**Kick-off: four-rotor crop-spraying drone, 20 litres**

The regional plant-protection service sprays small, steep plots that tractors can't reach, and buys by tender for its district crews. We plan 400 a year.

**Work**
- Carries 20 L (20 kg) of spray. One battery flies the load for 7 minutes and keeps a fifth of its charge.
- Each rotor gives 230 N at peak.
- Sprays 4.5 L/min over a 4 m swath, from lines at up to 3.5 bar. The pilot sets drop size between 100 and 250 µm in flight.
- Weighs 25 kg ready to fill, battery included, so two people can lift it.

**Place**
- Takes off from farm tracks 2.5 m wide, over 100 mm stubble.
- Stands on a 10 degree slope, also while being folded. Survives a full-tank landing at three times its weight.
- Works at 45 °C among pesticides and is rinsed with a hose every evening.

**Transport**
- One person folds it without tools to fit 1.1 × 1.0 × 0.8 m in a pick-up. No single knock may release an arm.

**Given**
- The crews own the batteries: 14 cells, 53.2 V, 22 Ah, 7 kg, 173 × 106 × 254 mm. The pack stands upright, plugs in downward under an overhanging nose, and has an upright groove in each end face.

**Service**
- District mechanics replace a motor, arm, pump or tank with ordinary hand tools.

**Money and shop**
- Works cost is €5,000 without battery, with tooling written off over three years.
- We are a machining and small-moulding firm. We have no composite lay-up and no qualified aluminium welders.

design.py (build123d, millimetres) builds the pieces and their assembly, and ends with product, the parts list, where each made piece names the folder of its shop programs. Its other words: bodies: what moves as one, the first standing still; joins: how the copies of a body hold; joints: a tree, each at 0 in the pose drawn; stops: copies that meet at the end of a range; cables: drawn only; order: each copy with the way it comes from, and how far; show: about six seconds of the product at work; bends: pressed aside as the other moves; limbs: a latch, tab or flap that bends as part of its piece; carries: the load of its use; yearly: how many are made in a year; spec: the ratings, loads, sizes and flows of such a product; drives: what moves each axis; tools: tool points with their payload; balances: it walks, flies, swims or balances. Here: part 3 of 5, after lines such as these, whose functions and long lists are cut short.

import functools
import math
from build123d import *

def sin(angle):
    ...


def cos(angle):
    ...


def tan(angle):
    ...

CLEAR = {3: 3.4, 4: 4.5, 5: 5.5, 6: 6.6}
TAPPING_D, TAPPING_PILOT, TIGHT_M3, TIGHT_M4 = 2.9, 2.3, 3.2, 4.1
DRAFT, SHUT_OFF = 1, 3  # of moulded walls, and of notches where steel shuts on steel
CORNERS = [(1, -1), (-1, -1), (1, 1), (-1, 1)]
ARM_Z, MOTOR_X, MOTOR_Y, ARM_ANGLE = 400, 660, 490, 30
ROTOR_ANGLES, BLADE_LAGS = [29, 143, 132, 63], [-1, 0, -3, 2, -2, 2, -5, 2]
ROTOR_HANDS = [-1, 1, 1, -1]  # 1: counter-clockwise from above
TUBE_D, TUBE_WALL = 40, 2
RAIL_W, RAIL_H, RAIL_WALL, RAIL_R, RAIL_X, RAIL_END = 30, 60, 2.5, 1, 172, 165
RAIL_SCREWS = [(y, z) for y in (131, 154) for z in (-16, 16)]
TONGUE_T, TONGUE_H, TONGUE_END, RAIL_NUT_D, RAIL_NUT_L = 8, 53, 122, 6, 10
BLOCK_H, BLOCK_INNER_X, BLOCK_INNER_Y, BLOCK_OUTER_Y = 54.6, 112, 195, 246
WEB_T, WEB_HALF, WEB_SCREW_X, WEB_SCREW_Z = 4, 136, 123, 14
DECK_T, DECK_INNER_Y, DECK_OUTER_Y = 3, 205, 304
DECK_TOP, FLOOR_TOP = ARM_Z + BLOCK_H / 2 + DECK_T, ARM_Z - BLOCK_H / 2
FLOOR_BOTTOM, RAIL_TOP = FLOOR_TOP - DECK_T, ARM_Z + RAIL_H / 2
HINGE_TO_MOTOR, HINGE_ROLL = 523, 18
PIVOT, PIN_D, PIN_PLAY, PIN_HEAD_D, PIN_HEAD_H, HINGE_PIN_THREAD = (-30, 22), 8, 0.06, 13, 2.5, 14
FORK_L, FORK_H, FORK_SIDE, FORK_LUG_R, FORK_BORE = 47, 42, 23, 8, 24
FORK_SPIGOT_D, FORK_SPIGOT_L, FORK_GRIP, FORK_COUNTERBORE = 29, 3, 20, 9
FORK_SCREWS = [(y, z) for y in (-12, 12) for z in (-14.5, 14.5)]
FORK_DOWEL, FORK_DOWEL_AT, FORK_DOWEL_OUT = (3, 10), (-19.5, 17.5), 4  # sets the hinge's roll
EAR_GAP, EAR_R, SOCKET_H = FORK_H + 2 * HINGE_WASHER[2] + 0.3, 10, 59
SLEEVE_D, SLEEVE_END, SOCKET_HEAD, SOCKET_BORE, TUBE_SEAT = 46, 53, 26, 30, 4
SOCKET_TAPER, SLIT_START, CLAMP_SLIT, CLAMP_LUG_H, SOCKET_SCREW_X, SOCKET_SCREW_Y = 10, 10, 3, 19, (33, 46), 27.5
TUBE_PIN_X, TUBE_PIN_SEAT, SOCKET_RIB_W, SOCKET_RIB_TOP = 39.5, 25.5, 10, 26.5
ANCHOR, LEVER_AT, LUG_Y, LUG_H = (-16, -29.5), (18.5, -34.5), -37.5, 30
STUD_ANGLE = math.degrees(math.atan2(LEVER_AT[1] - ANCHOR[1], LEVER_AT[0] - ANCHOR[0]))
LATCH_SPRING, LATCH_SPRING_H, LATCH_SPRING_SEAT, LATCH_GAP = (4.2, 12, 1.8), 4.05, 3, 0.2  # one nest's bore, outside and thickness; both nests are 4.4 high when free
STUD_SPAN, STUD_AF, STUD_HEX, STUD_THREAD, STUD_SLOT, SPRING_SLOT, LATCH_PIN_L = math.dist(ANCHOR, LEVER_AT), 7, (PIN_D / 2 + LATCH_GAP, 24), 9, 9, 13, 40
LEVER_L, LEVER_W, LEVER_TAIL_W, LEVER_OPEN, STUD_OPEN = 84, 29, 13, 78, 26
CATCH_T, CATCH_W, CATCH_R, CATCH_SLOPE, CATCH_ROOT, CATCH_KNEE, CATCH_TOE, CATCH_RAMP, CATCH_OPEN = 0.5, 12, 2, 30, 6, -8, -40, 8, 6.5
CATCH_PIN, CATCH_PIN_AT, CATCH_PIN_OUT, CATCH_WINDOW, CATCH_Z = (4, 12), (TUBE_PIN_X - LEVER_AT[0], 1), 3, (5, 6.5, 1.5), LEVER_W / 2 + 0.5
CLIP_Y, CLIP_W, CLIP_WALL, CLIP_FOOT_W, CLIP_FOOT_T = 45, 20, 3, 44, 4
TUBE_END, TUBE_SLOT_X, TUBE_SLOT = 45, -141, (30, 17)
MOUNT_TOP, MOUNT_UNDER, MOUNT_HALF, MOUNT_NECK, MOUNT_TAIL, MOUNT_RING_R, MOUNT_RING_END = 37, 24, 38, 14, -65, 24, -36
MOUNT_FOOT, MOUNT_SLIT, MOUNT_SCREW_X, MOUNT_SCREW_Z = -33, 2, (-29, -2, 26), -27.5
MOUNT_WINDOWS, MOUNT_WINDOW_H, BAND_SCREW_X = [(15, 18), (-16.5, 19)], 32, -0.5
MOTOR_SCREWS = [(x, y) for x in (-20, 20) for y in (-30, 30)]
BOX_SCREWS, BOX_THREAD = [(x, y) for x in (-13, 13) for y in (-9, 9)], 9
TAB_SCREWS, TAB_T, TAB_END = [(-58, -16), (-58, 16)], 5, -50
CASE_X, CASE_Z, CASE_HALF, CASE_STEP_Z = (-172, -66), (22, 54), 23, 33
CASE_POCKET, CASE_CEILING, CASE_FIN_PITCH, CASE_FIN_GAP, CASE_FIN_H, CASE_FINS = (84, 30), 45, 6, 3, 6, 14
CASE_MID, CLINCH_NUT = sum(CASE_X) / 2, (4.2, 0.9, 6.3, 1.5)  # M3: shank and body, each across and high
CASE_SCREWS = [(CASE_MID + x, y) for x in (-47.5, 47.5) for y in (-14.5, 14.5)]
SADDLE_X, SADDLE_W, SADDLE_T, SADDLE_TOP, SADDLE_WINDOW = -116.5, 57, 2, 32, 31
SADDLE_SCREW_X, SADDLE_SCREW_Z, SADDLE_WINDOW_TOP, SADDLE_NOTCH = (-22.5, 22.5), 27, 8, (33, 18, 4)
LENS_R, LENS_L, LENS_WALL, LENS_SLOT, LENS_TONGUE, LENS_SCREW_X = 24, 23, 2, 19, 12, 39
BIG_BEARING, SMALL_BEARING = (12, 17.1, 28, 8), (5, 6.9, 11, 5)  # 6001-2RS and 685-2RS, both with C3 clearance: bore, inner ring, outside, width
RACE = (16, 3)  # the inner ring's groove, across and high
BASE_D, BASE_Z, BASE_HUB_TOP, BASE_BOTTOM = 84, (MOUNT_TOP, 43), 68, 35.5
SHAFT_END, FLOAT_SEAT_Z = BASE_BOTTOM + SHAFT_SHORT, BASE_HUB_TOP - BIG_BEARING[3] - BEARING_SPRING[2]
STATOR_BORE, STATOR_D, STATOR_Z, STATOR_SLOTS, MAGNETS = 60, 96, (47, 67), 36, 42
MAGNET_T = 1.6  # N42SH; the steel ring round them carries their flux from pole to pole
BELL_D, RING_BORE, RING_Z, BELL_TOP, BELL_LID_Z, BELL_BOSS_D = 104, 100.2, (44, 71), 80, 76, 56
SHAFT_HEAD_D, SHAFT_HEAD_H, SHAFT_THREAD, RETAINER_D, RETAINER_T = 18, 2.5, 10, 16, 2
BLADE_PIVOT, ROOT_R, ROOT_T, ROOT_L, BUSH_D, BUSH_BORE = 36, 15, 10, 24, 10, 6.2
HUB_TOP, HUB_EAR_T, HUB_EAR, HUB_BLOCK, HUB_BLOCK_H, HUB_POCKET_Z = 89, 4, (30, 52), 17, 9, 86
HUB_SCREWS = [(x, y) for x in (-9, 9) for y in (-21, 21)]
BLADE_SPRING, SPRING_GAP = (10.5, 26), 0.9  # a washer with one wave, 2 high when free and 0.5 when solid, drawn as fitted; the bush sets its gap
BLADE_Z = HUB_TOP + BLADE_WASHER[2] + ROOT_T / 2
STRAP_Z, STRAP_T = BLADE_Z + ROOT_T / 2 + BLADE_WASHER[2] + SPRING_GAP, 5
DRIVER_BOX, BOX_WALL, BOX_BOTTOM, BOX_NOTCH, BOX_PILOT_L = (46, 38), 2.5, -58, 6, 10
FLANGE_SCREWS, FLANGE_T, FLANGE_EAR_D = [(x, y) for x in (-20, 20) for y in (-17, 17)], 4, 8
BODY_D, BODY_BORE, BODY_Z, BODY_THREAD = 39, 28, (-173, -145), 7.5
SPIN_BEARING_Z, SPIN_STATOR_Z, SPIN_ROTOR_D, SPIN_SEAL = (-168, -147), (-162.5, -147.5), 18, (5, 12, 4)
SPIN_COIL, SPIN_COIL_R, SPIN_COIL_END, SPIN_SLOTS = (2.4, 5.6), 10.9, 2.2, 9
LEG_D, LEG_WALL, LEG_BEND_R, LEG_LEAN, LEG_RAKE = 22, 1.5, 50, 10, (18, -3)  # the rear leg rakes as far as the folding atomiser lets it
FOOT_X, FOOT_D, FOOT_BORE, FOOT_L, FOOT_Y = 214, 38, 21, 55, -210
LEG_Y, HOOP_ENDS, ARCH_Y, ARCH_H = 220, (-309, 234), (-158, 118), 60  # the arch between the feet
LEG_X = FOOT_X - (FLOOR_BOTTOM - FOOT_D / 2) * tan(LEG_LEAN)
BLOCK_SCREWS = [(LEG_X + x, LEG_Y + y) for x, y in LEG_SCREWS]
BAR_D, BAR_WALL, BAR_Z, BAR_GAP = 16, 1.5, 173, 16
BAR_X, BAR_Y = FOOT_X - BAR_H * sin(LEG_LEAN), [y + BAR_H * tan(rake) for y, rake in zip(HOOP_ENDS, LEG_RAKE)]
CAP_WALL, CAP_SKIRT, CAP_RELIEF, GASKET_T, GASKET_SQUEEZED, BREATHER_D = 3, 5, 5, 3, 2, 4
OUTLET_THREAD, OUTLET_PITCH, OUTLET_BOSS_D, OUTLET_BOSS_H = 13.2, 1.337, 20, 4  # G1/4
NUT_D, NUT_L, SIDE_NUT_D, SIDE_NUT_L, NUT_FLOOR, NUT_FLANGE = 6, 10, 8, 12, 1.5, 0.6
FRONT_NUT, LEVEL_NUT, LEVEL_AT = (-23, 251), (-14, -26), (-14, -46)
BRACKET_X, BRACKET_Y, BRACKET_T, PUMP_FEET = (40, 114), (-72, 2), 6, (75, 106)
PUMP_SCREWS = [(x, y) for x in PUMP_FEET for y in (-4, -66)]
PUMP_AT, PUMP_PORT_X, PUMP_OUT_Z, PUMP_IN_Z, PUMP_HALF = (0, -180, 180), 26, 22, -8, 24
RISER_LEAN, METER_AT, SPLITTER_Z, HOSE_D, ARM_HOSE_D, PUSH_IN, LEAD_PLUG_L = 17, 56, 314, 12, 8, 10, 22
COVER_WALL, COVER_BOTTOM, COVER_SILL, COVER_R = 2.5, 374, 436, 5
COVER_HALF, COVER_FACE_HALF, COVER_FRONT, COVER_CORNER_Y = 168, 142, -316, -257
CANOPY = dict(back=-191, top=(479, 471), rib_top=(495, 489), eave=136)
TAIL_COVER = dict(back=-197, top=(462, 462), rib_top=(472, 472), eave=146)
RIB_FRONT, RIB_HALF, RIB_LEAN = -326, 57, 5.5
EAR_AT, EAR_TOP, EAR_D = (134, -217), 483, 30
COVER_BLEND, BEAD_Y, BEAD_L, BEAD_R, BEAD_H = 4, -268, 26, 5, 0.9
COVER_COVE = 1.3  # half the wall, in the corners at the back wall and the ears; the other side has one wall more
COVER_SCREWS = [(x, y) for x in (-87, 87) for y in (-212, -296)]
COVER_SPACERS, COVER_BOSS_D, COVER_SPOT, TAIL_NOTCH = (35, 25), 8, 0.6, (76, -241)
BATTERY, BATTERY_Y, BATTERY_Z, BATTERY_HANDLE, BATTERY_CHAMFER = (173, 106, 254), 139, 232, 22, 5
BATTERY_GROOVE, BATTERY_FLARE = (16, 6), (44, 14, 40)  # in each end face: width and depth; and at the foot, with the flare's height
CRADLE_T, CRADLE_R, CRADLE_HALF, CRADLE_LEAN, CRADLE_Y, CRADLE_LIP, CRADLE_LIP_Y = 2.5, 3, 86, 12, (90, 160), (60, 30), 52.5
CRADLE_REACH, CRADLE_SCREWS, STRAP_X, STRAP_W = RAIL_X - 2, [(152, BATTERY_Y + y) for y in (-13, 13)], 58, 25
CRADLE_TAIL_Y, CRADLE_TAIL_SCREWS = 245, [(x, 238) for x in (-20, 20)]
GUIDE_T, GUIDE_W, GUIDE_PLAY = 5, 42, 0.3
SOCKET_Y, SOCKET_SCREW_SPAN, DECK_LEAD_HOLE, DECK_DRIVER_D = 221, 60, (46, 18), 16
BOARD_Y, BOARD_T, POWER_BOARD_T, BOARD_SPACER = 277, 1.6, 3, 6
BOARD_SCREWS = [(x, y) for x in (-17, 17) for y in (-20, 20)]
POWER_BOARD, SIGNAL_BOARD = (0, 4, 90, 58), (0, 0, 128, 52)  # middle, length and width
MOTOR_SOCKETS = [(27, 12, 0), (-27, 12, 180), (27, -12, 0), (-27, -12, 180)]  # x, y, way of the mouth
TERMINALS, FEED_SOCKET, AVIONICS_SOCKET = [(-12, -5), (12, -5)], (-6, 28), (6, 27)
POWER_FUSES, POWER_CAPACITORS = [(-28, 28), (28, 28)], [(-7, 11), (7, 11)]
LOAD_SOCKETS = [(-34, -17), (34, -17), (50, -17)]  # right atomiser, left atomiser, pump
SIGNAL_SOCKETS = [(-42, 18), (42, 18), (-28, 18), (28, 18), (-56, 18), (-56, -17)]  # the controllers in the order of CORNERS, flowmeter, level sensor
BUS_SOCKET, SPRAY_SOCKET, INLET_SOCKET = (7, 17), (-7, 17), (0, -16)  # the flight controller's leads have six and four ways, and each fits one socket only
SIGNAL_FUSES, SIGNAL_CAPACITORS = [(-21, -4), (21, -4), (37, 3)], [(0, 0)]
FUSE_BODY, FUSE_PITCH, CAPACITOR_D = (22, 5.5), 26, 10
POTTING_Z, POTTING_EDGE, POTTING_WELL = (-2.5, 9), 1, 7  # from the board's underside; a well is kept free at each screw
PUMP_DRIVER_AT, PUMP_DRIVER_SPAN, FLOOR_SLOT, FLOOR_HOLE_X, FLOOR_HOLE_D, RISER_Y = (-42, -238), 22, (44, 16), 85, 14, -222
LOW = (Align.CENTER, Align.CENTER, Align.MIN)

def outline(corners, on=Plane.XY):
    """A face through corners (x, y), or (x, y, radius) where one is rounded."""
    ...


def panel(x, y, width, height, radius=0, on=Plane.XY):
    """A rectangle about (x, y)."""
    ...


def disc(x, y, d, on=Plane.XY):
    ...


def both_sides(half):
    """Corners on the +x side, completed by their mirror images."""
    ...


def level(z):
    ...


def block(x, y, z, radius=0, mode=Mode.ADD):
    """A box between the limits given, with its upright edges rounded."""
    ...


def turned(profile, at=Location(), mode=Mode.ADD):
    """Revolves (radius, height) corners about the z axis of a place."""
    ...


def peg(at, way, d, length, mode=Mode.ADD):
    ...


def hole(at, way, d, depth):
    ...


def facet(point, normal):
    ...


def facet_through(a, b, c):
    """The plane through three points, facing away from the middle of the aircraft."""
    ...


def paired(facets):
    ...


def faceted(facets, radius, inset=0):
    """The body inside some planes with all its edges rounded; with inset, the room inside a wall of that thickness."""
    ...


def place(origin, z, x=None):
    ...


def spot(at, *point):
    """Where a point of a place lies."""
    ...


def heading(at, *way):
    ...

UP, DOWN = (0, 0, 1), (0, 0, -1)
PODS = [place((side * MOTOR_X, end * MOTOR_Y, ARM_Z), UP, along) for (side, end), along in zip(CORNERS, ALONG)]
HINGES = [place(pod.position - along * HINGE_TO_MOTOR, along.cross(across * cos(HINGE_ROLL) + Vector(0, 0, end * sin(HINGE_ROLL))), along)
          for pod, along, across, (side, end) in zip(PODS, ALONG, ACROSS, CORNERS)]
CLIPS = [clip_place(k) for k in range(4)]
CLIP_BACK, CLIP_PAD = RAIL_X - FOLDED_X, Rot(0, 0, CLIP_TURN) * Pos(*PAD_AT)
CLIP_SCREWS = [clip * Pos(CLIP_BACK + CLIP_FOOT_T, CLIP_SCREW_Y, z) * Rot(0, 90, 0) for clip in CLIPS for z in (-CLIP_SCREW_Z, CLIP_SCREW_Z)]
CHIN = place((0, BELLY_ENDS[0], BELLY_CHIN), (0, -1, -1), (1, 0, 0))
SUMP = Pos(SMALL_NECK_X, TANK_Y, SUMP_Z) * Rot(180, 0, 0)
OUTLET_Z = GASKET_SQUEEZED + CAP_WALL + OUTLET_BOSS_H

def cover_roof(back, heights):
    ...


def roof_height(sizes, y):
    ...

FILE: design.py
def cover_body(sizes, inset=0, ears=False):
    """A cover's outside, or the room in it: faceted wings and a raised middle. It runs on below the rim."""
    back, top, eave = sizes["back"], sizes["top"], sizes["eave"]
    corner, shoulder, apex = (COVER_FACE_HALF - 1, COVER_FRONT + 2, top[0] - 31), (COVER_HALF - 1, COVER_CORNER_Y, COVER_SILL + 3), (min(eave, 135), COVER_FRONT + 3, top[0])
    run_on = [facet((0, 0, COVER_BOTTOM - 50), DOWN), facet((0, back + 50, 0), (0, 1, 0))]
    wings = paired([facet((COVER_HALF, 0, COVER_BOTTOM), (1, 0, tan(DRAFT))), facet_through(corner, shoulder, apex),
                    facet((COVER_FACE_HALF, COVER_FRONT, COVER_BOTTOM), (COVER_CORNER_Y - COVER_FRONT, COVER_FACE_HALF - COVER_HALF, 1.2)),
                    facet_through(shoulder, (shoulder[0], back, shoulder[2]), (eave, COVER_FRONT, top[0]))])
    wings += [facet((0, COVER_FRONT, COVER_BOTTOM), (0, -1, tan(2 * DRAFT))), cover_roof(back, top)]
    middle = paired([facet((RIB_HALF, 0, COVER_BOTTOM), (1, 0, tan(RIB_LEAN)))]) + [facet((0, RIB_FRONT, COVER_BOTTOM), (0, -1, tan(2 * DRAFT))), cover_roof(back, sizes["rib_top"])]
    with BuildPart() as body:
        add(faceted(wings + run_on, COVER_R, inset))
        add(faceted(middle + [facet((0, 0, COVER_BOTTOM - 25), DOWN), facet((0, back + 25, 0), (0, 1, 0))], 2 * COVER_R - 2, inset))
        fillet(body.edges(Select.NEW), COVER_BLEND + inset)
        split(bisect_by=Plane((0, back - inset, COVER_SILL), z_dir=(0, 1, tan(DRAFT))), keep=Keep.BOTTOM)
        fillet(faces().sort_by(Axis.Y)[-1].edges(), COVER_COVE + COVER_WALL - inset)
        for side in (-1, 1) if ears else ():
            turned([(0, EAR_TOP - inset), (EAR_D / 2 - inset, EAR_TOP - inset, 8 - inset), (EAR_D / 2 + 5 - inset, 445), (0, 445)], Pos(side * EAR_AT[0], EAR_AT[1]))
            fillet(body.edges(Select.NEW), COVER_COVE + inset)
            if not inset:  # a bead up each sloping side
                low, high = Vector(side * shoulder[0], BEAD_Y, shoulder[2]), Vector(side * eave, BEAD_Y, top[0])
                slope = place((low + high) / 2, high - low, (0, side, 0)) * Pos(0, BEAD_R - BEAD_H, 0)
                turned([(0, -BEAD_L / 2), (BEAD_R, -BEAD_L / 2, BEAD_R - 0.5), (BEAD_R, BEAD_L / 2, BEAD_R - 0.5), (0, BEAD_L / 2)], slope)
    return body.part


def below_rim():
    """All that lies under a cover's rim, which steps up over the hinges."""
    step = [(-500, 200), (0, 200), (0, COVER_SILL), (COVER_CORNER_Y + 3, COVER_SILL), (COVER_CORNER_Y, COVER_BOTTOM), (-500, COVER_BOTTOM)]
    return Solid.extrude(outline(step, Plane.YZ.offset(-300)), (600, 0, 0))


def cover_shell(sizes, spacer, ears):
    add(cover_body(sizes, 0, ears))
    add(cover_body(sizes, COVER_WALL, ears), mode=Mode.SUBTRACT)
    add(below_rim(), mode=Mode.SUBTRACT)
    for x, y in COVER_SCREWS:
        foot, roof = DECK_TOP + spacer, roof_height(sizes, y)
        turned([(0, foot), (COVER_BOSS_D / 2 - 0.4, foot), (COVER_BOSS_D / 2, roof - 1), (0, roof - 1)], Pos(x, y))
        hole((x, y, foot), UP, CLEAR[3], 30)
        hole((x, y, roof - COVER_SPOT), UP, 6.4, 5)


def make_canopy():
    with BuildPart() as canopy:
        cover_shell(CANOPY, COVER_SPACERS[0], True)
        extrude(panel(0, RIB_FRONT, 5, 14, 0, level(COVER_BOTTOM)), 9, taper=3, mode=Mode.SUBTRACT)
    return canopy.part


def tail_notch():
    """Room for the battery's nose."""
    return Solid.extrude_taper(panel(0, TAIL_NOTCH[1] + 40, TAIL_NOTCH[0], 80, 6, level(COVER_SILL + 49)), (0, 0, -50), 3)


def make_tail_cover():
    with BuildPart() as cover:
        cover_shell(TAIL_COVER, COVER_SPACERS[1], False)
        add(tail_notch(), mode=Mode.SUBTRACT)
    return cover.part


# ---------------------------------------------------------------- boards

XT90_POLES, XT30_POLES, TERMINAL_PITCH, TERMINAL_PINS, TERMINAL_HOLE = 10.9, 5, 2.54, 7, 1.5


def bare_board(size, thickness, pins):
    """pins: places of the connectors, their holes' diameter, and the holes' pitches and counts in x and y."""
    extrude(panel(*size, 3), thickness)
    with Locations(*BOARD_SCREWS):
        Hole(TIGHT_M3 / 2)
    for places, d, grid in pins:
        with Locations(*places), GridLocations(*grid):
            Hole(d / 2)


def make_power_board():
    with BuildPart() as board:
        bare_board(POWER_BOARD, POWER_BOARD_T, [([socket[:2] for socket in MOTOR_SOCKETS], 3.8, (0, XT90_POLES, 1, 2)), ([FEED_SOCKET], 1.8, (XT30_POLES, 0, 2, 1)),
                                                (TERMINALS, TERMINAL_HOLE, (TERMINAL_PITCH, TERMINAL_PITCH, TERMINAL_PINS, TERMINAL_PINS))])
    return board.part


def make_signal_board():
    with BuildPart() as board:
        bare_board(SIGNAL_BOARD, BOARD_T, [([INLET_SOCKET], 1.8, (XT30_POLES, 0, 2, 1))])
    return board.part


# ---------------------------------------------------------------- bought parts

CAP_HEADS = {3: (5.5, 3, 2.5), 4: (7, 4, 3), 5: (8.5, 5, 4), 6: (10, 6, 5)}  # ISO 4762: across, high, key
BUTTON_HEADS = {3: (5.7, 1.65, 2), 4: (7.6, 2.2, 2.5), 5: (9.5, 2.75, 3), 6: (10.5, 3.3, 4), 8: (14, 4.4, 5)}  # ISO 7380
LOCK_NUTS = {3: (5.5, 2.4, 4), 4: (7, 3.2, 5)}  # ISO 10511: across flats, hexagon's height, height


def hexagon(across_flats, z=0):
    return outline([(across_flats / 2 / cos(30) * cos(a), across_flats / 2 / cos(30) * sin(a)) for a in range(0, 360, 60)], level(z))


def shank(d, length):
    return [(0, -length), (0.4 * d, -length), (d / 2, 0.12 * d - length), (d / 2, 0)]


@functools.cache
def make_cap_screw(d, length):
    across, high, key = CAP_HEADS[d]
    with BuildPart() as screw:
        turned(shank(d, length) + [(across / 2, 0), (across / 2, 0.9 * high), (0.45 * across, high), (0, high)])
        extrude(hexagon(key, high), -0.55 * high, mode=Mode.SUBTRACT)
    return screw.part


@functools.cache
def make_button_screw(d, length):
    across, high, key = BUTTON_HEADS[d]
    with BuildPart() as screw:
        turned(shank(d, length) + [(across / 2, 0), (across / 2, 0.2 * high), (0.41 * across, 0.6 * high), (0.23 * across, high), (0, high)])
        extrude(hexagon(key, high), -0.6 * high, mode=Mode.SUBTRACT)
    return screw.part


@functools.cache
def make_tapping_screw(length):
    with BuildPart() as screw:
        turned([(0, -length), (0.3, -length), (TAPPING_D / 2, 2.3 - length), (TAPPING_D / 2, 0), (2.75, 0), (2.75, 1.4), (1.8, 2.4), (0, 2.4)])
        for width, depth in ((3, 0.7), (0.7, 3)):
            extrude(panel(0, 0, width, depth, 0, level(2.4)), -1.3, mode=Mode.SUBTRACT)
    return screw.part


def make_lock_nut(d):
    across, hexagon_high, high = LOCK_NUTS[d]
    with BuildPart() as nut:
        extrude(hexagon(across), hexagon_high)
        Cylinder(0.44 * across, high, align=LOW)
        Hole(d / 2)
    return nut.part


def make_clinch_nut():
    shank_d, shank_l, across, high = CLINCH_NUT
    with BuildPart() as nut:
        turned([(1.5, -shank_l), (shank_d / 2, -shank_l), (shank_d / 2, 0), (across / 2, 0), (across / 2, high), (1.5, high)])
    return nut.part


def make_ring(bore, outside, high):
    """A washer, a seal or one ring of a bearing."""
    with BuildPart() as ring:
        Cylinder(outside / 2, high, align=LOW)
        Hole(bore / 2)
    return ring.part


def make_motor_bearing_inner():
    bore, land, _, width = BIG_BEARING
    with BuildPart() as ring:
        Cylinder(land / 2, width, align=LOW)
        Hole(bore / 2)
        turned([(r / 2, (width + way * RACE[1]) / 2) for r, way in ((RACE[0], -1), (land, -1), (land, 1), (RACE[0], 1))], mode=Mode.SUBTRACT)
    return ring.part


def make_motor_bearing_outer():
    """With the room of the balls, which run in the inner ring's groove."""
    _, land, outside, width = BIG_BEARING
    with BuildPart() as ring:
        Cylinder(outside / 2, width, align=LOW)
        Hole((RACE[0] + 0.1) / 2)
        for z, way in ((0, UP), (width, DOWN)):
            hole((0, 0, z), way, land + 0.1, (width - RACE[1] + 0.1) / 2)
    return ring.part


def make_flanged_bush(bore, outside, length, head):
    """A compression limiter; its head stands on z = 0."""
    with BuildPart() as bush:
        turned([(bore / 2, -length), (outside / 2, -length), (outside / 2, 0), (head[0] / 2, 0), (head[0] / 2, head[1]), (bore / 2, head[1])])
    return bush.part


def make_dowel(d, length):
    with BuildPart() as dowel:
        Cylinder(d / 2, length, align=LOW)
        chamfer(edges().filter_by(GeomType.CIRCLE), 0.1 * d)
    return dowel.part

def make_latch_spring():
    """Two nests of three disc springs, rim to rim."""
    (bore, outside, nest), high = LATCH_SPRING, LATCH_SPRING_H
    half = [(bore / 2, nest), (bore / 2, 0), (bore / 2 + 0.4, 0), (outside / 2, high / 2 - nest)]
    with BuildPart() as spring:
        turned(half + [(r, high - z) for r, z in reversed(half)] + [(outside / 2 - 0.4, high / 2)])
    return spring.part


def make_spacer(length):
    """Hexagon spacer, M3 male below and female above."""
    with BuildPart() as spacer:
        extrude(hexagon(5.5), length)
        peg((0, 0, 0), DOWN, 3, 4)
        hole((0, 0, length), DOWN, 3, min(length - 0.7, 16))
    return spacer.part


def insert_profile(d, length):
    """The flange at its closed end locks it in the plastic."""
    return [(0, 0), (d / 2, 0), (d / 2, NUT_FLOOR - length), (d / 2 + NUT_FLANGE, NUT_FLOOR - length), (d / 2 + NUT_FLANGE, -length), (0, -length)]


def make_blind_insert(thread_d, d, length):
    """The knurl that keeps it from turning is left out"""
    with BuildPart() as insert:
        turned(insert_profile(d, length))
        hole((0, 0, 0), DOWN, thread_d, length - NUT_FLOOR)
    return insert.part


def make_rail_nut():
    """M4 rivet nut with a small flush head; its head and the bulge behind the wall are left out"""
    with BuildPart() as nut:
        peg((0, 0, 0), DOWN, RAIL_NUT_D, RAIL_NUT_L)
        Hole(4 / 2)
    return nut.part


def make_arm_tube():
    with BuildPart() as tube:
        extrude(disc(0, 0, TUBE_D, Plane.YZ.offset(TUBE_END)) - disc(0, 0, TUBE_D - 2 * TUBE_WALL, Plane.YZ.offset(TUBE_END)), TUBE_END + HINGE_TO_MOTOR - TUBE_SEAT, dir=(-1, 0, 0))
        extrude(panel(TUBE_SLOT_X, 0, *TUBE_SLOT, TUBE_SLOT[1] / 2), TUBE_D, mode=Mode.SUBTRACT)
        for x in (LENS_SCREW_X, BAND_SCREW_X):
            hole((x, -30, 0), (0, 1, 0), TIGHT_M3, 60)
        for roll in (-HINGE_ROLL, HINGE_ROLL):  # one tube serves all four arms
            with Locations(Pos(TUBE_PIN_X - HINGE_TO_MOTOR, 0, 0) * Rot(roll, 0, 0)):
                Cylinder(TIGHT_M4 / 2, 2 * TUBE_D, mode=Mode.SUBTRACT)
    return tube.part


def make_stator():
    (z0, z1), r = STATOR_Z, STATOR_D / 2
    with BuildPart() as stator:
        turned([(STATOR_BORE / 2, z0), (r, z0), (r, z1), (STATOR_BORE / 2, z1)])
        with PolarLocations(r - 7, STATOR_SLOTS, 180 / STATOR_SLOTS):
            Box(15, 1, 100, align=LOW, mode=Mode.SUBTRACT)
        with Locations((0, 0, (z0 + z1) / 2)), PolarLocations(r - 8, STATOR_SLOTS):
            Box(11, 4.6, z1 - z0 + 5)  # coils
    return stator.part


def make_magnet_ring():
    (z0, z1), r = STATOR_Z, RING_BORE / 2 - 0.03
    with BuildPart() as magnets:
        turned([(r - MAGNET_T, z0), (r, z0), (r, z1), (r - MAGNET_T, z1)])
        with PolarLocations(r - MAGNET_T, MAGNETS):
            Box(2 * MAGNET_T - 1, 1, 100, align=LOW, mode=Mode.SUBTRACT)
    return magnets.part


CONTROLLER_Z, CONTROLLER_L = 31, 80


def make_speed_controller():
    """A potted board whose transistors lie against the case's roof."""
    x0, x1 = CASE_MID - CONTROLLER_L / 2, CASE_MID + CONTROLLER_L / 2
    with BuildPart() as controller:
        block((x0, x1), (-13.5, 13.5), (CONTROLLER_Z, CONTROLLER_Z + 5), 5)
        block((x0 + 26, x1 - 3), (-11, 11), (CONTROLLER_Z + 5, CASE_CEILING), 2)
        for y in (-6, 6):
            peg((x0 + 3, y, CONTROLLER_Z + 8.5), (1, 0, 0), 10, 20)  # capacitors
    return controller.part


def make_lamp():
    with BuildPart() as lamp:
        Cylinder(8, 3, align=LOW)
    return lamp.part


def make_atomiser_stator():
    bore = SPIN_ROTOR_D / 2 + 0.4
    with BuildPart() as stator:
        turned([(bore, SPIN_STATOR_Z[0]), (BODY_BORE / 2 - 0.02, SPIN_STATOR_Z[0]), (BODY_BORE / 2 - 0.02, SPIN_STATOR_Z[1]), (bore, SPIN_STATOR_Z[1])])
        with PolarLocations(bore, SPIN_SLOTS, 180 / SPIN_SLOTS):
            Box(5.8, 1.2, 400, mode=Mode.SUBTRACT)
        with Locations((0, 0, sum(SPIN_STATOR_Z) / 2)), PolarLocations(SPIN_COIL_R, SPIN_SLOTS):
            Box(*SPIN_COIL, SPIN_STATOR_Z[1] - SPIN_STATOR_Z[0] + 2 * SPIN_COIL_END)  # coils
    return stator.part


def make_module(length, width, high):
    """An electronic unit in its own case."""
    with BuildPart() as module:
        block((-length / 2, length / 2), (-width / 2, width / 2), (0, high), 3)
        chamfer(edges().group_by(Axis.Z)[-1], 1)
        extrude(panel(0, 0, length - 10, width - 10, 2, level(high)), -0.5, mode=Mode.SUBTRACT)
    return module.part


def make_grommet():
    r = FLOOR_HOLE_D / 2
    with BuildPart() as grommet:
        turned([(r - 1.5, -1.5), (r + 1, -1.5), (r + 1.5, 0), (r, 0), (r, DECK_T), (r + 1.5, DECK_T), (r + 1, DECK_T + 1.5), (r - 1.5, DECK_T + 1.5)])
    return grommet.part


def make_antenna():
    with BuildPart() as antenna:
        turned([(0, 0), (14, 0), (14, 3), (4, 5), (4, 28), (22, 30), (22, 42, 6), (0, 42)])
    return antenna.part


def make_radio_antenna():
    with BuildPart() as antenna:
        turned([(0, 0), (8, 0), (8, 6, 1), (4, 6), (3.5, 44, 3), (0, 44)])
    return antenna.part


def push_in(at, way, d, length=PUSH_IN + 4):
    """The socket of a push-in fitting, from its mouth inward."""
    peg(at, way, d + 5, length)
    hole(at, way, d, PUSH_IN)


def make_hose_nipple():
    """Straight push-in check valve, 8 mm hose to M6. Its spring holds 0.2 bar, seven times a full tank's head, so nothing drips or siphons."""
    with BuildPart() as nipple:
        extrude(hexagon(11), 6)
        turned([(0, 6), (5.5, 6), (5.5, 15), (6, 15), (6, 17), (0, 17)])
        peg((0, 0, 0), DOWN, 6, 4)
        hole((0, 0, 17), DOWN, ARM_HOSE_D + 0.2, PUSH_IN)
        Hole(4 / 2)
    return nipple.part


ELBOW_RISE, ELBOW_REACH = 12, 24


def make_outlet_elbow():
    """Push-in elbow, G1/4 to 12 mm hose."""
    with BuildPart() as elbow:
        peg((0, 0, 0), DOWN, OUTLET_THREAD, 6.5)
        extrude(hexagon(17), 3)
        turned([(0, 0), (7.5, 0), (7.5, ELBOW_RISE + 7, 5), (0, ELBOW_RISE + 7)])
        peg((0, 0, ELBOW_RISE), (1, 0, 0), 13, ELBOW_REACH - 12)
        push_in((ELBOW_REACH, 0, ELBOW_RISE), (-1, 0, 0), HOSE_D)
        hole((0, 0, -6.5), UP, 8.5, ELBOW_RISE + 10)
        hole((0, 0, ELBOW_RISE), (1, 0, 0), 8, ELBOW_REACH)
    return elbow.part


STEM_L = PUMP_AT[1] - PUMP_HALF - RISER_Y


def make_stem_elbow():
    """Push-in elbow with a 12 mm stem along +y, and its socket along z."""
    with BuildPart() as elbow:
        turned([(0, -8), (7.5, -8, 5), (7.5, 12), (0, 12)])
        peg((0, 0, 0), (0, 1, 0), HOSE_D, STEM_L + PUSH_IN)
        push_in((0, 0, ELBOW_REACH), DOWN, HOSE_D)
        hole((0, 0, 0), (0, 1, 0), 8, STEM_L + PUSH_IN)
        hole((0, 0, -4.5), UP, 8.5, ELBOW_REACH)
    return elbow.part


METER_TOP = 30


def make_flowmeter():
    with BuildPart() as meter:
        peg((0, -11, 0), (0, 1, 0), 33, 22)
        for width, high in ((26, 2), (2, 26)):
            extrude(panel(0, 0, width, high, 0, Plane.XZ.offset(11)), 1)
        peg((0, 0, ELBOW_REACH - PUSH_IN - METER_AT), UP, HOSE_D, METER_AT)
        push_in((0, 0, METER_TOP), DOWN, HOSE_D, METER_TOP - 12)
        hole((0, 0, -METER_AT), UP, 8, METER_AT + METER_TOP)
    return meter.part


SPLITTER_H, SPLITTER_SPAN, UNION_L = 38, 13, 18


def make_riser_union():
    with BuildPart() as union:
        peg((0, 0, 0), UP, HOSE_D, UNION_L + PUSH_IN)
        push_in((0, 0, 0), UP, HOSE_D, UNION_L - 1)
        Hole(8 / 2)
    return union.part


def make_splitter():
    """Push-in Y, 12 mm to twice 8 mm."""
    with BuildPart() as splitter:
        push_in((0, 0, 0), UP, HOSE_D, 16)
        extrude(panel(0, 0, SPLITTER_SPAN + 12, 12, 6, level(16)), SPLITTER_H - 16)
        hole((0, 0, 0), UP, 8, 20)
        extrude(panel(0, 0, SPLITTER_SPAN + 6, 6, 3, level(18)), SPLITTER_H - PUSH_IN - 20, mode=Mode.SUBTRACT)
        for side in (-1, 1):
            hole((side * SPLITTER_SPAN / 2, 0, SPLITTER_H), DOWN, ARM_HOSE_D + 0.2, PUSH_IN)
            hole((side * SPLITTER_SPAN / 2, 0, SPLITTER_H), DOWN, 5, PUSH_IN + 4)
    return splitter.part


OUTLET = SUMP * Pos(0, 0, OUTLET_Z)
RISER = Pos(PUMP_PORT_X, RISER_Y, PUMP_AT[2] + PUMP_OUT_Z) * Rot(0, -RISER_LEAN, 0)
METER = RISER * Pos(0, 0, METER_AT)
RISER_KNEE = spot(METER, 0, 0, METER_TOP + 6)
SPLITTER = Pos(RISER_KNEE.X, RISER_Y, SPLITTER_Z)
UNION = SPLITTER * Pos(0, 0, -UNION_L)
PUMP_INLET = Vector(PUMP_PORT_X, PUMP_AT[1] + PUMP_HALF, PUMP_AT[2] + PUMP_IN_Z)


def make_hose(corners, radius):
    with BuildPart() as hose:
        with BuildLine() as centre:
            FilletPolyline(*corners, radius=radius)
        start = Plane(corners[0], z_dir=corners[1] - corners[0])
        sweep(disc(0, 0, HOSE_D, start) - disc(0, 0, HOSE_D - 4, start), centre.line)
    return hose.part


def make_suction_hose():
    start = spot(OUTLET, ELBOW_REACH - PUSH_IN, 0, ELBOW_RISE)
    return make_hose([start, Vector(PUMP_PORT_X, start.Y, start.Z), Vector(PUMP_PORT_X, PUMP_INLET.Y + 22, PUMP_INLET.Z), PUMP_INLET - Vector(0, PUSH_IN, 0)], 40)


def make_riser_hose():
    return make_hose([spot(METER, 0, 0, METER_TOP - PUSH_IN), RISER_KNEE, spot(UNION, 0, 0, PUSH_IN)], 36)


PUMP_FOOT = Pos(PUMP_AT).inverse() * CHIN * Pos(0, 0, BRACKET_T)
PUMP_ROTOR = [(0, 44), (4, 44), (4, 70), (13, 70), (13, 104), (4, 104), (4, 114), (0, 114)]


def make_pump():
    """Along x: pressure switch, valve head, crank case and motor, on two feet."""
    along = Rot(0, 90, 0)
    with BuildPart() as pump:
        turned([(0, 64), (22, 64), (22, 114, 2), (0, 114)], along)
        extrude(panel(0, 2, 2 * PUMP_HALF, 48, 7, Plane.YZ.offset(16)), 48)
        extrude(panel(0, 4, 30, 32, 5, Plane.YZ.offset(-2)), 18)
        peg((-9, 0, 4), (1, 0, 0), 4, 8)
        peg((34, -14, 27), (1, 0, 0), 13, 26)
        peg((PUMP_PORT_X, -PUMP_HALF, PUMP_OUT_Z), (0, 1, 0), 19, 24)
        for x in PUMP_FEET:
            extrude(PUMP_FOOT * panel(x, sum(BRACKET_Y) / 2, 12, BRACKET_Y[1] - BRACKET_Y[0], 3), 3)
            extrude(PUMP_FOOT * panel(x, sum(BRACKET_Y) / 2, 10, 30), 26)
        for x, y in PUMP_SCREWS:
            hole(spot(PUMP_FOOT, x, y, 0), heading(PUMP_FOOT, *UP), CLEAR[4], 3)
        for x in (22, 40, 58):
            for z in (-13, 7):
                peg((x, -PUMP_HALF, z), (0, -1, 0), 4.5, 1.5)
        turned([(r and r + (0.02 if r == 4 else 0.5), z + (0.2 if z > 100 else -0.2)) for r, z in PUMP_ROTOR], along, Mode.SUBTRACT)
        peg((48.5, 0, 0), (1, 0, 0), 20, 11, Mode.SUBTRACT)
        for way, z in ((-1, PUMP_OUT_Z), (1, PUMP_IN_Z)):
            hole((PUMP_PORT_X, way * PUMP_HALF, z), (0, -way, 0), HOSE_D, PUSH_IN)
            hole((PUMP_PORT_X, way * PUMP_HALF, z), (0, -way, 0), 8, PUMP_HALF - 3 if way < 0 else PUMP_HALF + 8)
        hole((PUMP_PORT_X, -7, PUMP_IN_Z - 5), UP, 9, PUMP_OUT_Z - PUMP_IN_Z + 9.5)
    return pump.part


def make_pump_rotor():
    with BuildPart() as rotor:
        turned(PUMP_ROTOR, Rot(0, 90, 0))
        peg((49, 0, 1.5), (1, 0, 0), 16, 10)  # eccentric
    return rotor.part


def make_pump_driver():
    """Hangs under the floor on its own foot."""
    with BuildPart() as driver:
        block((-PUMP_DRIVER_SPAN / 2 - 4, PUMP_DRIVER_SPAN / 2 + 4), (-6, 6), (-2, 0), 3)
        block((-7, 7), (-6, 6), (-28, -2), 2)
        block((-4, 4), (-4, 4), (-42, -28), 1)
        extrude(Pos(0, 0, -47) * Rot(0, 12, 0) * panel(0, 0, 35, 18, 3, Plane.XZ), 11, both=True)
        with Locations((-PUMP_DRIVER_SPAN / 2, 0), (PUMP_DRIVER_SPAN / 2, 0)):
            Cylinder(CLEAR[3] / 2, 5, mode=Mode.SUBTRACT)
    return driver.part


def make_lead_plug():
    """A mated pair with its ring nut."""
    half = [(5, 3), (4, 3), (4, 6), (3, LEAD_PLUG_L / 2), (0, LEAD_PLUG_L / 2)]
    with BuildPart() as plug:
        turned(half + [(r, -z) for r, z in reversed(half)])
    return plug.part


def make_level_sensor():
    reach = LEVEL_NUT[1] - LEVEL_AT[1]
    with BuildPart() as sensor:
        turned([(0, 0), (11, 0), (11, 9, 2), (3, 9), (3, 10), (0, 10)])
        extrude(panel(0, reach / 2 + 3, 10, reach + 5, 4.9), 2)
        hole((0, reach, 0), UP, CLEAR[4], 5)
    return sensor.part


def make_vent_valve():
    """Lets air in as the tank empties, and no liquid out. Its neck sits in the cap's top, with a bead above and a flange below."""
    r, top = BREATHER_D / 2, GASKET_SQUEEZED + CAP_WALL
    with BuildPart() as valve:
        turned([(0, -7), (0.6, -7), (r, -2), (r, GASKET_SQUEEZED - 1), (r + 2, GASKET_SQUEEZED - 1), (r + 2, GASKET_SQUEEZED), (r + 0.1, GASKET_SQUEEZED),
                (r + 0.1, top), (r + 0.6, top), (r, top + 0.6), (r - 0.7, top + 0.6), (r - 0.7, -2), (0, -6.4)])
    return valve.part


def make_strainer(d, depth):
    """A mesh basket with a rim that sits in a neck."""
    with BuildPart() as strainer:
        turned([(d / 2 + 0.8, 0), (d / 2 + 0.8, 0.8), (d / 2 - 1.5, 0.8), (d / 2 - 1.5, -4), (0.36 * d - 0.8, 0.8 - depth), (0, 0.8 - depth), (0, -depth), (0.36 * d, -depth), (d / 2 - 0.2, -4), (d / 2 - 0.2, 0)])
        with Locations((0, 0, -depth)), PolarLocations(0.22 * d, 6):
            Cylinder(0.09 * d, 3, mode=Mode.SUBTRACT)
    return strainer.part


BATTERY_TOP = BATTERY[2] - BATTERY_HANDLE
SOCKET_H_ON_DECK, BLADE_ENTRY, NOSE_GAP, SOCKET_BLADE = 17, 12, 1, (44, 12)


def make_battery():
    """Stands on z = 0; its connector is under the nose, which doesn't bear on the socket."""
    width, depth, height = BATTERY
    nose, reach = DECK_TOP + SOCKET_H_ON_DECK + NOSE_GAP - BATTERY_Z, SOCKET_Y - BATTERY_Y
    with BuildPart() as battery:
        block((-width / 2, width / 2), (-depth / 2, depth / 2), (0, BATTERY_TOP), 8)
        chamfer(edges().group_by(Axis.Z)[0], BATTERY_CHAMFER)
        for side in (-1, 1):
            (groove_w, groove_depth), (flare_w, flare_depth, flare_h) = BATTERY_GROOVE, BATTERY_FLARE
            stations = ((flare_depth, flare_w, 0), (groove_depth, groove_w, flare_h), (groove_depth, groove_w, BATTERY_TOP))
            loft([panel(side * width / 2, 0, 2 * deep, wide, 0, level(z)) for deep, wide, z in stations], ruled=True, mode=Mode.SUBTRACT)
        block((-30, 30), (0, reach + 13), (nose, BATTERY_TOP), 4)
        extrude(outline(both_sides([(40, BATTERY_TOP), (40, height, 8)]), Plane.XZ) - outline(both_sides([(32, BATTERY_TOP), (32, height - 7, 3)]), Plane.XZ), 10, both=True)  # handle
        extrude(panel(0, reach, SOCKET_BLADE[0] + 0.1, SOCKET_BLADE[1] + 0.1, 3.5, level(nose)), BLADE_ENTRY + 1, mode=Mode.SUBTRACT)
        for x in (-26, 0, 26):
            for side in (-1, 1):
                block((x - 3, x + 3), sorted((side * (depth / 2 - 1.5), side * depth / 2)), (40, nose - 20), mode=Mode.SUBTRACT)
    return battery.part


def make_battery_socket():
    with BuildPart() as socket:
        block((-SOCKET_SCREW_SPAN / 2 - 5, SOCKET_SCREW_SPAN / 2 + 5), (-7, 7), (0, 3), 4)
        block((-25, 25), (-11, 13), (0, SOCKET_H_ON_DECK), 3)
        extrude(panel(0, 0, *SOCKET_BLADE, 3.5, level(SOCKET_H_ON_DECK)), BLADE_ENTRY)
        chamfer(edges().group_by(Axis.Z)[-1], 2.5)
        for x, _ in TERMINALS:
            block((x - 8, x + 8), (2, 8), (-6, 0), 1)
        with Locations((-SOCKET_SCREW_SPAN / 2, 0), (SOCKET_SCREW_SPAN / 2, 0)):
            Hole(CLEAR[3] / 2)
    return socket.part


def make_battery_strap():
    low, high, half = -CRADLE_T, BATTERY_TOP, BATTERY[1] / 2
    with BuildPart() as strap:
        extrude(panel(0, (low + high) / 2, 2 * half + 2.4, high - low + 2.4, 1.2, Plane.YZ) - panel(0, (low + high) / 2, 2 * half, high - low, 0, Plane.YZ), STRAP_W / 2, both=True)
        block((-STRAP_W / 2 - 2, STRAP_W / 2 + 2), (-14, 14), (high, high + 6), 3)  # buckle
    return strap.part


XT90_AXIS, XT90_MOUTH, XT90_PLUG, PLUG_GRIP = 5.3, 24.6, 14, 0.04
PLUG_BOOT_WALL, PLUG_BOOT_GRIP = 1.2, 0.2
MOTOR_WIRE, BATTERY_WIRE, FEED_LEAD, LOAD_LEAD, BUS_LEAD, SIGNAL_LEAD, PHASE_WIRE, THIN_LEAD = 5, 6, 5.5, 4, 4, 3, 4, 2.4


def xt90_key(x, width, high):
    """The keyed section of an XT90: plus at its square side, minus at the chamfered one."""
    half, low, top = width / 2, XT90_AXIS - high / 2, XT90_AXIS + high / 2
    return outline([(-half, low), (half - 2.5, low), (half, low + 2.5), (half, top - 2.5), (half - 2.5, top), (-half, top)], Plane.YZ.offset(x))


def make_motor_socket():
    with BuildPart() as socket:
        extrude(xt90_key(3, 21, 2 * XT90_AXIS), XT90_MOUTH - 3, dir=(1, 0, 0))
        for side in (-1, 1):
            block((-2, 3), (side * XT90_POLES / 2 - 2, side * XT90_POLES / 2 + 2), (0, 7))
        extrude(xt90_key(XT90_MOUTH, 18.6, 8.2), 11, dir=(-1, 0, 0), mode=Mode.SUBTRACT)
    return socket.part


def make_motor_plug():
    with BuildPart() as plug:
        extrude(xt90_key(XT90_MOUTH, 21, 2 * XT90_AXIS), XT90_PLUG, dir=(1, 0, 0))
        extrude(xt90_key(XT90_MOUTH, 18.6 + PLUG_GRIP, 8.2 + PLUG_GRIP), 10.5, dir=(-1, 0, 0))
    return plug.part


TERMINAL_W, TERMINAL_H, LUG_W, LUG_T, LUG_BARREL, LUG_REACH, BOOT_WALL = 18, 12, 16, 3, 6, 20, 1.5


def make_terminal():
    """Its pins are left out"""
    with BuildPart() as terminal:
        extrude(panel(0, 0, TERMINAL_W, TERMINAL_W, 1), TERMINAL_H)
        hole((0, 0, TERMINAL_H), DOWN, 8, TERMINAL_H - 1)
    return terminal.part


def make_battery_lug():
    with BuildPart() as lug:
        block((-LUG_W / 2, LUG_W / 2), (-LUG_REACH, LUG_W / 2), (0, LUG_T))
        block((-LUG_W / 2, LUG_W / 2), (-LUG_REACH, -LUG_W / 2), (0, LUG_BARREL))
        Hole(8.4 / 2)
    return lug.part


def make_terminal_boot():
    """About the terminal's top. It grips the terminal and the lug's sleeve, and stands on the potting."""
    foot, roof, inside = POTTING_Z[1] - POWER_BOARD_T - TERMINAL_H, LUG_T + BUTTON_HEADS[8][1], TERMINAL_W - 0.3
    with BuildPart() as boot:
        extrude(panel(0, 0, inside + 2 * BOOT_WALL, inside + 2 * BOOT_WALL, 2.5, level(foot)), roof + BOOT_WALL - foot)
        extrude(panel(0, 0, inside, inside, 1, level(foot)), roof - foot, mode=Mode.SUBTRACT)
        block((-LUG_W / 2, LUG_W / 2), (-LUG_REACH, 0), (0, LUG_BARREL), mode=Mode.SUBTRACT)
    return boot.part


# Upright board connectors: length, width, height of the socket, height with the plug
XT30, JWPF2, JWPF3, JWPF4, JWPF6, JWPF8 = (10.2, 5.2, 9, 15), (7, 8.2, 13, 22), (9, 8.4, 13, 22), (11, 8.4, 13, 22), (9.8, 12.6, 13, 22), (11.8, 12.6, 13, 22)


def keyed(length, width, z):
    return outline([(-length / 2, -width / 2), (length / 2 - 1.2, -width / 2), (length / 2, 1.2 - width / 2), (length / 2, width / 2), (-length / 2, width / 2)], level(z))


def make_socket(size):
    length, width, high, _ = size
    with BuildPart() as socket:
        extrude(keyed(length, width, 0), high)
        extrude(keyed(length - 1.6, width - 1.6, 2), high, mode=Mode.SUBTRACT)
    return socket.part


def make_plug(size):
    length, width, high, top = size
    with BuildPart() as plug:
        extrude(keyed(length - 1.6 + PLUG_GRIP, width - 1.6 + PLUG_GRIP, 2), high - 2)
        extrude(keyed(length, width, high), top - high)
    return plug.part


def make_motor_boot():
    """About the motor socket. It grips the socket outside the potting, the plug and both wires."""
    start, end = POWER_BOARD[2] / 2 + POTTING_EDGE - MOTOR_SOCKETS[0][0] + 0.5, XT90_MOUTH + XT90_PLUG
    with BuildPart() as boot:
        extrude(xt90_key(start, 21 + 2 * PLUG_BOOT_WALL, 2 * XT90_AXIS + 2 * PLUG_BOOT_WALL), end + PLUG_BOOT_WALL - start, dir=(1, 0, 0))
        extrude(xt90_key(start, 21, 2 * XT90_AXIS), XT90_MOUTH - start, dir=(1, 0, 0), mode=Mode.SUBTRACT)
        extrude(xt90_key(XT90_MOUTH, 21 - PLUG_BOOT_GRIP, 2 * XT90_AXIS - PLUG_BOOT_GRIP), XT90_PLUG, dir=(1, 0, 0), mode=Mode.SUBTRACT)
        for side in (-1, 1):
            hole((end, side * XT90_POLES / 2, XT90_AXIS), (1, 0, 0), MOTOR_WIRE, PLUG_BOOT_WALL)
    return boot.part


def make_feed_boot():
    """About the feed socket. It grips socket, plug and lead, above the potting."""
    (length, width, high, top), foot = XT30, POTTING_Z[1] - BOARD_T
    with BuildPart() as boot:
        extrude(keyed(length + 2 * PLUG_BOOT_WALL, width + 2 * PLUG_BOOT_WALL, foot), top + PLUG_BOOT_WALL - foot)
        extrude(keyed(length, width, foot), high - foot, mode=Mode.SUBTRACT)
        extrude(keyed(length - PLUG_BOOT_GRIP, width - PLUG_BOOT_GRIP, high), top - high, mode=Mode.SUBTRACT)
        hole((0, 0, top), UP, FEED_LEAD, PLUG_BOOT_WALL)
    return boot.part


def potting(size, thickness, sockets, fuses, capacitors):
    """The resin round a board, from the board's underside. Only the connectors' mouths and the capacitors' cans stand out."""
    (x, y, length, width), (low, high) = size, POTTING_Z
    extrude(panel(x, y, length + 2 * POTTING_EDGE, width + 2 * POTTING_EDGE, 4, level(low)), high - low)
    extrude(panel(*size, 3), thickness, mode=Mode.SUBTRACT)
    with Locations(*BOARD_SCREWS):
        Hole(POTTING_WELL / 2)
    rooms = [Pos(at) * keyed(*kind[:2], thickness) for places, kind in sockets for at in places] + [disc(*at, CAPACITOR_D, level(thickness)) for at in capacitors]
    for room in rooms:
        extrude(room, high, mode=Mode.SUBTRACT)
    for at in fuses:
        extrude(panel(*at, *FUSE_BODY, 0, level(thickness)), FUSE_BODY[1], mode=Mode.SUBTRACT)


def make_power_potting():
    socket = make_motor_socket()
    with BuildPart() as resin:
        potting(POWER_BOARD, POWER_BOARD_T, [([FEED_SOCKET], XT30), ([AVIONICS_SOCKET], JWPF2)], POWER_FUSES, POWER_CAPACITORS)
        for at in TERMINALS:
            extrude(panel(*at, TERMINAL_W, TERMINAL_W, 1, level(POWER_BOARD_T)), TERMINAL_H, mode=Mode.SUBTRACT)
        for x, y, way in MOTOR_SOCKETS:
            at = Pos(x, y, POWER_BOARD_T) * Rot(0, 0, way)
            extrude(at * xt90_key(3, 21, 2 * XT90_AXIS), XT90_MOUTH, dir=heading(at, 1, 0, 0), mode=Mode.SUBTRACT)
            add(at * socket, mode=Mode.SUBTRACT)
    return resin.part


def make_signal_potting():
    with BuildPart() as resin:
        potting(SIGNAL_BOARD, BOARD_T, [([INLET_SOCKET], XT30), (LOAD_SOCKETS, JWPF8), (SIGNAL_SOCKETS, JWPF3), ([SPRAY_SOCKET], JWPF4), ([BUS_SOCKET], JWPF6)], SIGNAL_FUSES, SIGNAL_CAPACITORS)
    return resin.part


# ---------------------------------------------------------------- where each copy stands

FLIP, ENDS = Rot(180, 0, 0), [Rot(0, 0, 180), Location()]  # ENDS: a piece drawn for the rear, at the front and at the rear
AROUND = [Pos(0, 0, ARM_Z) * turn for turn in (FLIP, Rot(0, 0, 180), Location(), Rot(0, 180, 0))]
FRONT_PODS = PODS[:2]
ROTORS = [Pos(pod.position) * Rot(0, 0, angle) for pod, angle in zip(PODS, ROTOR_ANGLES)]
BLADES = [rotor * Rot(0, 0, turn) * Pos(BLADE_PIVOT, 0, 0) * Rot(0, 0, BLADE_LAGS[2 * k + n]) for k, rotor in enumerate(ROTORS) for n, turn in enumerate((0, 180))]
PIVOTS = [hinge * Pos(*PIVOT) * (Location() if heading(hinge, *UP).Z > 0 else FLIP) for hinge in HINGES]  # z upward
STUDS = [hinge * Pos(*ANCHOR) * Rot(0, 0, STUD_ANGLE) for hinge in HINGES]
TUBE_PINS = [hinge * Pos(TUBE_PIN_X, 0, 0) * Rot(0, 180 * (heading(hinge, *UP).Z > 0), 0) for hinge in HINGES]  # z downward
HOOPS = [place((side * FOOT_X, 0, FOOT_D / 2), (cos(LEG_LEAN), 0, side * sin(LEG_LEAN)), (0, 1, 0)) for side in (1, -1)]
LEG_TOPS = [Pos(side * LEG_X, end * LEG_Y, FLOOR_BOTTOM) * Rot(0, 0, 90 - 90 * side) for side, end in CORNERS]
LEG_MOUNTS = [top * Rot(0, -LEG_LEAN, 0) for top in LEG_TOPS]
# A tee's x runs outward along the crossbar, and its y up the leg.
TEES = [Pos(side * BAR_X, BAR_Y[end > 0], BAR_Z) * Rot(-math.degrees(math.atan(tan(LEG_RAKE[end > 0]) / cos(LEG_LEAN))), 0, 0) * place((0, 0, 0), (0, -side, 0), (side, 0, 0)) for side, end in CORNERS]
TEE_FACES = [tee * (Location() if side * end < 0 else FLIP) for tee, (side, end) in zip(TEES, CORNERS)]  # z away from the tank
POWER_AT, SIGNAL_AT = Pos(0, BOARD_Y, FLOOR_TOP + BOARD_SPACER + POWER_BOARD_T), ENDS[0] * Pos(0, BOARD_Y, FLOOR_TOP + BOARD_SPACER + BOARD_T)  # the boards' top faces
BATTERY_AT, PUMP_DRIVER = Pos(0, BATTERY_Y, BATTERY_Z), Pos(*PUMP_DRIVER_AT, FLOOR_BOTTOM)
LENSES = [pod * Pos(TUBE_END, 0, 0) * Rot(0, 90, 0) for pod in PODS]
XT90S = [POWER_AT * Pos(x, y) * Rot(0, 0, turn) for x, y, turn in MOTOR_SOCKETS]
PUMP_LEAD = [Vector(30, PUMP_DRIVER_AT[1], 317), Vector(65, -234, 304)]  # the straight that carries its plug
LEAD_PLUG = place((PUMP_LEAD[0] + PUMP_LEAD[1]) / 2, PUMP_LEAD[1] - PUMP_LEAD[0])
TO_X, TO_Y, TO_MINUS_Y = Rot(0, 90, 0), Rot(-90, 0, 0), Rot(90, 0, 0)


def each(frames, *places):
    return [frame * at for frame in frames for at in places]


def pattern(points, z, turn=Location()):
    return [Pos(x, y, z) * turn for x, y in points]


def tee_fasteners(rows, way):
    """Screw heads (way 1) or nuts (way -1) on each tee."""
    return [place(spot(tee, x, y, 0) + heading(face, *UP) * way * seat, heading(face, *UP) * way) for tee, face in zip(TEES, TEE_FACES) for x, y, seat in rows]


AT = {
    "Right rail": [Pos(RAIL_X - RAIL_W / 2, 0, ARM_Z)],
    "Left rail": [Pos(RAIL_W / 2 - RAIL_X, 0, ARM_Z)],
    "Corner block": AROUND,
    "Rail screw": each(AROUND, *[Pos(RAIL_X, y, z) * TO_X for y, z in RAIL_SCREWS]),
    "End frame": each(ENDS, Pos(0, BLOCK_OUTER_Y, ARM_Z) * TO_Y),
    "End frame screw": each(AROUND, *[Pos(WEB_SCREW_X, BLOCK_OUTER_Y + WEB_T, z) * TO_Y for z in (-WEB_SCREW_Z, WEB_SCREW_Z)]),
    "Deck": each(ENDS, Pos(0, 0, DECK_TOP - DECK_T)),
    "Deck screw": [Pos(side * x, end * y, DECK_TOP) for side, end in CORNERS for x, y in BLOCK_SCREWS],
    "Floor": each(ENDS, Pos(0, 0, FLOOR_BOTTOM)),
    "Grommet": [Pos(side * FLOOR_HOLE_X, end * -RISER_Y, FLOOR_BOTTOM) for end in (-1, 1) for side in (1, -1)],
    "Arm clip": CLIPS,
    "Clip pad": each(CLIPS, CLIP_PAD),
    "Rail nut": sorted(each(CLIP_SCREWS, Pos(0, 0, -CLIP_FOOT_T)) + [Pos(side * x, y, RAIL_TOP) for side in (1, -1) for x, y in CRADLE_SCREWS], key=lambda at: at.position.X < 0),
    "Clip screw": CLIP_SCREWS,
    "Battery cradle": [Location()],
    "Battery guide": [Pos(0, BATTERY_Y, RAIL_TOP + CRADLE_T) * end for end in ENDS],
    "Cradle screw": [Pos(side * x, y, RAIL_TOP + CRADLE_T + GUIDE_T) for side in (1, -1) for x, y in CRADLE_SCREWS],
    "Cradle leg screw": pattern(CRADLE_TAIL_SCREWS, FLOOR_BOTTOM - CRADLE_T, FLIP),
    "Hinge fork": HINGES,
    "Fork screw": each(HINGES, *[Pos(FORK_GRIP - FORK_L, y, z) * TO_X for y, z in FORK_SCREWS]),
    "Fork dowel": each(HINGES, Pos(FORK_DOWEL[1] - FORK_DOWEL_OUT - FORK_L, *FORK_DOWEL_AT) * Rot(0, -90, 0)),
    "Arm socket": HINGES,
    "Socket screw": each(HINGES, *[Pos(x, SOCKET_SCREW_Y, CLAMP_LUG_H / 2) for x in SOCKET_SCREW_X]),
    "Tube screw": each(TUBE_PINS, FLIP * Pos(0, 0, TUBE_PIN_SEAT), Pos(0, 0, TUBE_PIN_SEAT + CATCH_T)),
    "Safety catch": TUBE_PINS,
    "Catch pin": each(TUBE_PINS, Pos(0, LEVER_AT[1] + CATCH_PIN_AT[1], LEVER_W / 2 + CATCH_PIN_OUT - CATCH_PIN[1])),
    "Hinge pin": each(PIVOTS, Pos(0, 0, SOCKET_H / 2)),
    "Hinge screw": each(PIVOTS, Pos(0, 0, -SOCKET_H / 2) * FLIP),
    "Hinge washer": each(PIVOTS, Pos(0, 0, FORK_H / 2), FLIP * Pos(0, 0, FORK_H / 2)),
    "Anchor pin": STUDS,
    "Lever pin": each(STUDS, Pos(STUD_SPAN, 0, 0)),
    "Latch stud": each(STUDS, TO_X),
    "Latch spring": each(STUDS, Rot(0, -90, 0) * Pos(0, 0, LATCH_SPRING_SEAT)),
    "Latch screw": each(STUDS, Rot(0, -90, 0) * Pos(0, 0, LATCH_SPRING_SEAT + LATCH_SPRING_H)),
    "Latch lever": each(HINGES, Pos(*LEVER_AT)),
    "Arm tube": PODS,
    "Motor mount": PODS,
    "Mount screw": each(PODS, *[Pos(x, -MOUNT_NECK, MOUNT_SCREW_Z) * TO_MINUS_Y for x in MOUNT_SCREW_X]),
    "Controller case": PODS,
    "Speed controller": PODS,
    "Controller cover": each(PODS, Pos(0, 0, TUBE_D / 2)),
    "Cover nut": each(PODS, *pattern(CASE_SCREWS, TUBE_D / 2, FLIP)),
    "Case screw": each(PODS, *pattern(CASE_SCREWS, CASE_Z[1])),
    "Tab screw": each(PODS, *pattern(TAB_SCREWS, MOUNT_TOP + TAB_T)),
    "Controller saddle": each(PODS, Pos(SADDLE_X, 0, 0)),

    "Saddle screw": each(PODS, *[Pos(SADDLE_X + x, side * (TUBE_D / 2 + SADDLE_T), SADDLE_SCREW_Z) * Rot(-90 * side, 0, 0) for side in (1, -1) for x in SADDLE_SCREW_X]),
    "Lamp lens": LENSES,
    "Lamp": each(LENSES, Pos(0, 0, LENS_L - LENS_WALL) * FLIP),
    "Lens screw": each(PODS, *[Pos(LENS_SCREW_X, side * MOUNT_RING_R, 0) * Rot(-90 * side, 0, 0) for side in (1, -1)]),
    "Band screw": each(PODS, *[Pos(BAND_SCREW_X, side * MOUNT_RING_R, 0) * Rot(-90 * side, 0, 0) for side in (1, -1)]),
    "Motor base": PODS,
    "Motor screw": each(PODS, *pattern(MOTOR_SCREWS, MOUNT_UNDER, FLIP)),
    "Stator": PODS,
    "Motor bearing outer": each(PODS, Pos(0, 0, BASE_HUB_TOP - BIG_BEARING[3]), Pos(0, 0, BASE_BOTTOM + BIG_BEARING[3]) * FLIP),
    "Motor shaft": ROTORS,
    "Bearing spring": each(PODS, Pos(0, 0, FLOAT_SEAT_Z)),
    "Bearing spacer": each(ROTORS, Pos(0, 0, BASE_BOTTOM + BIG_BEARING[3])),
    "Shaft retainer": each(ROTORS, Pos(0, 0, BASE_BOTTOM) * FLIP),
    "Retainer screw": each(ROTORS, Pos(0, 0, BASE_BOTTOM - RETAINER_T) * FLIP),
    "Motor bell": ROTORS,
    "Flux ring": ROTORS,
    "Magnet ring": ROTORS,
    "Blade clamp": ROTORS,
    "Clamp screw": each(ROTORS, *pattern(HUB_SCREWS, BELL_TOP + HUB_EAR_T)),
    "Blade bush": each(BLADES, Pos(0, 0, HUB_TOP)),
    "Blade washer": each(BLADES, Pos(0, 0, HUB_TOP), Pos(0, 0, BLADE_Z + ROOT_T / 2)),
    "Blade spring": each(BLADES, Pos(0, 0, STRAP_Z - SPRING_GAP)),
    "Blade CCW": each([b for k, b in enumerate(BLADES) if ROTOR_HANDS[k // 2] > 0], Pos(0, 0, BLADE_Z)),
    "Blade CW": each([b for k, b in enumerate(BLADES) if ROTOR_HANDS[k // 2] < 0], Pos(0, 0, BLADE_Z)),
    "Blade strap": each(ROTORS, Pos(0, 0, STRAP_Z)),
    "Blade bolt": each(BLADES, Pos(0, 0, STRAP_Z + STRAP_T)),
    "Driver box": FRONT_PODS,
    "Box screw": each(FRONT_PODS, *pattern(BOX_SCREWS, MOUNT_FOOT - BOX_WALL, FLIP)),
    "Atomiser driver": each(FRONT_PODS, Pos(0, 0, BOX_BOTTOM)),
    "Atomiser stalk": FRONT_PODS,
    "Flange screw": each(FRONT_PODS, *pattern(FLANGE_SCREWS, BOX_BOTTOM - FLANGE_T, FLIP)),
    "Atomiser cone": FRONT_PODS,
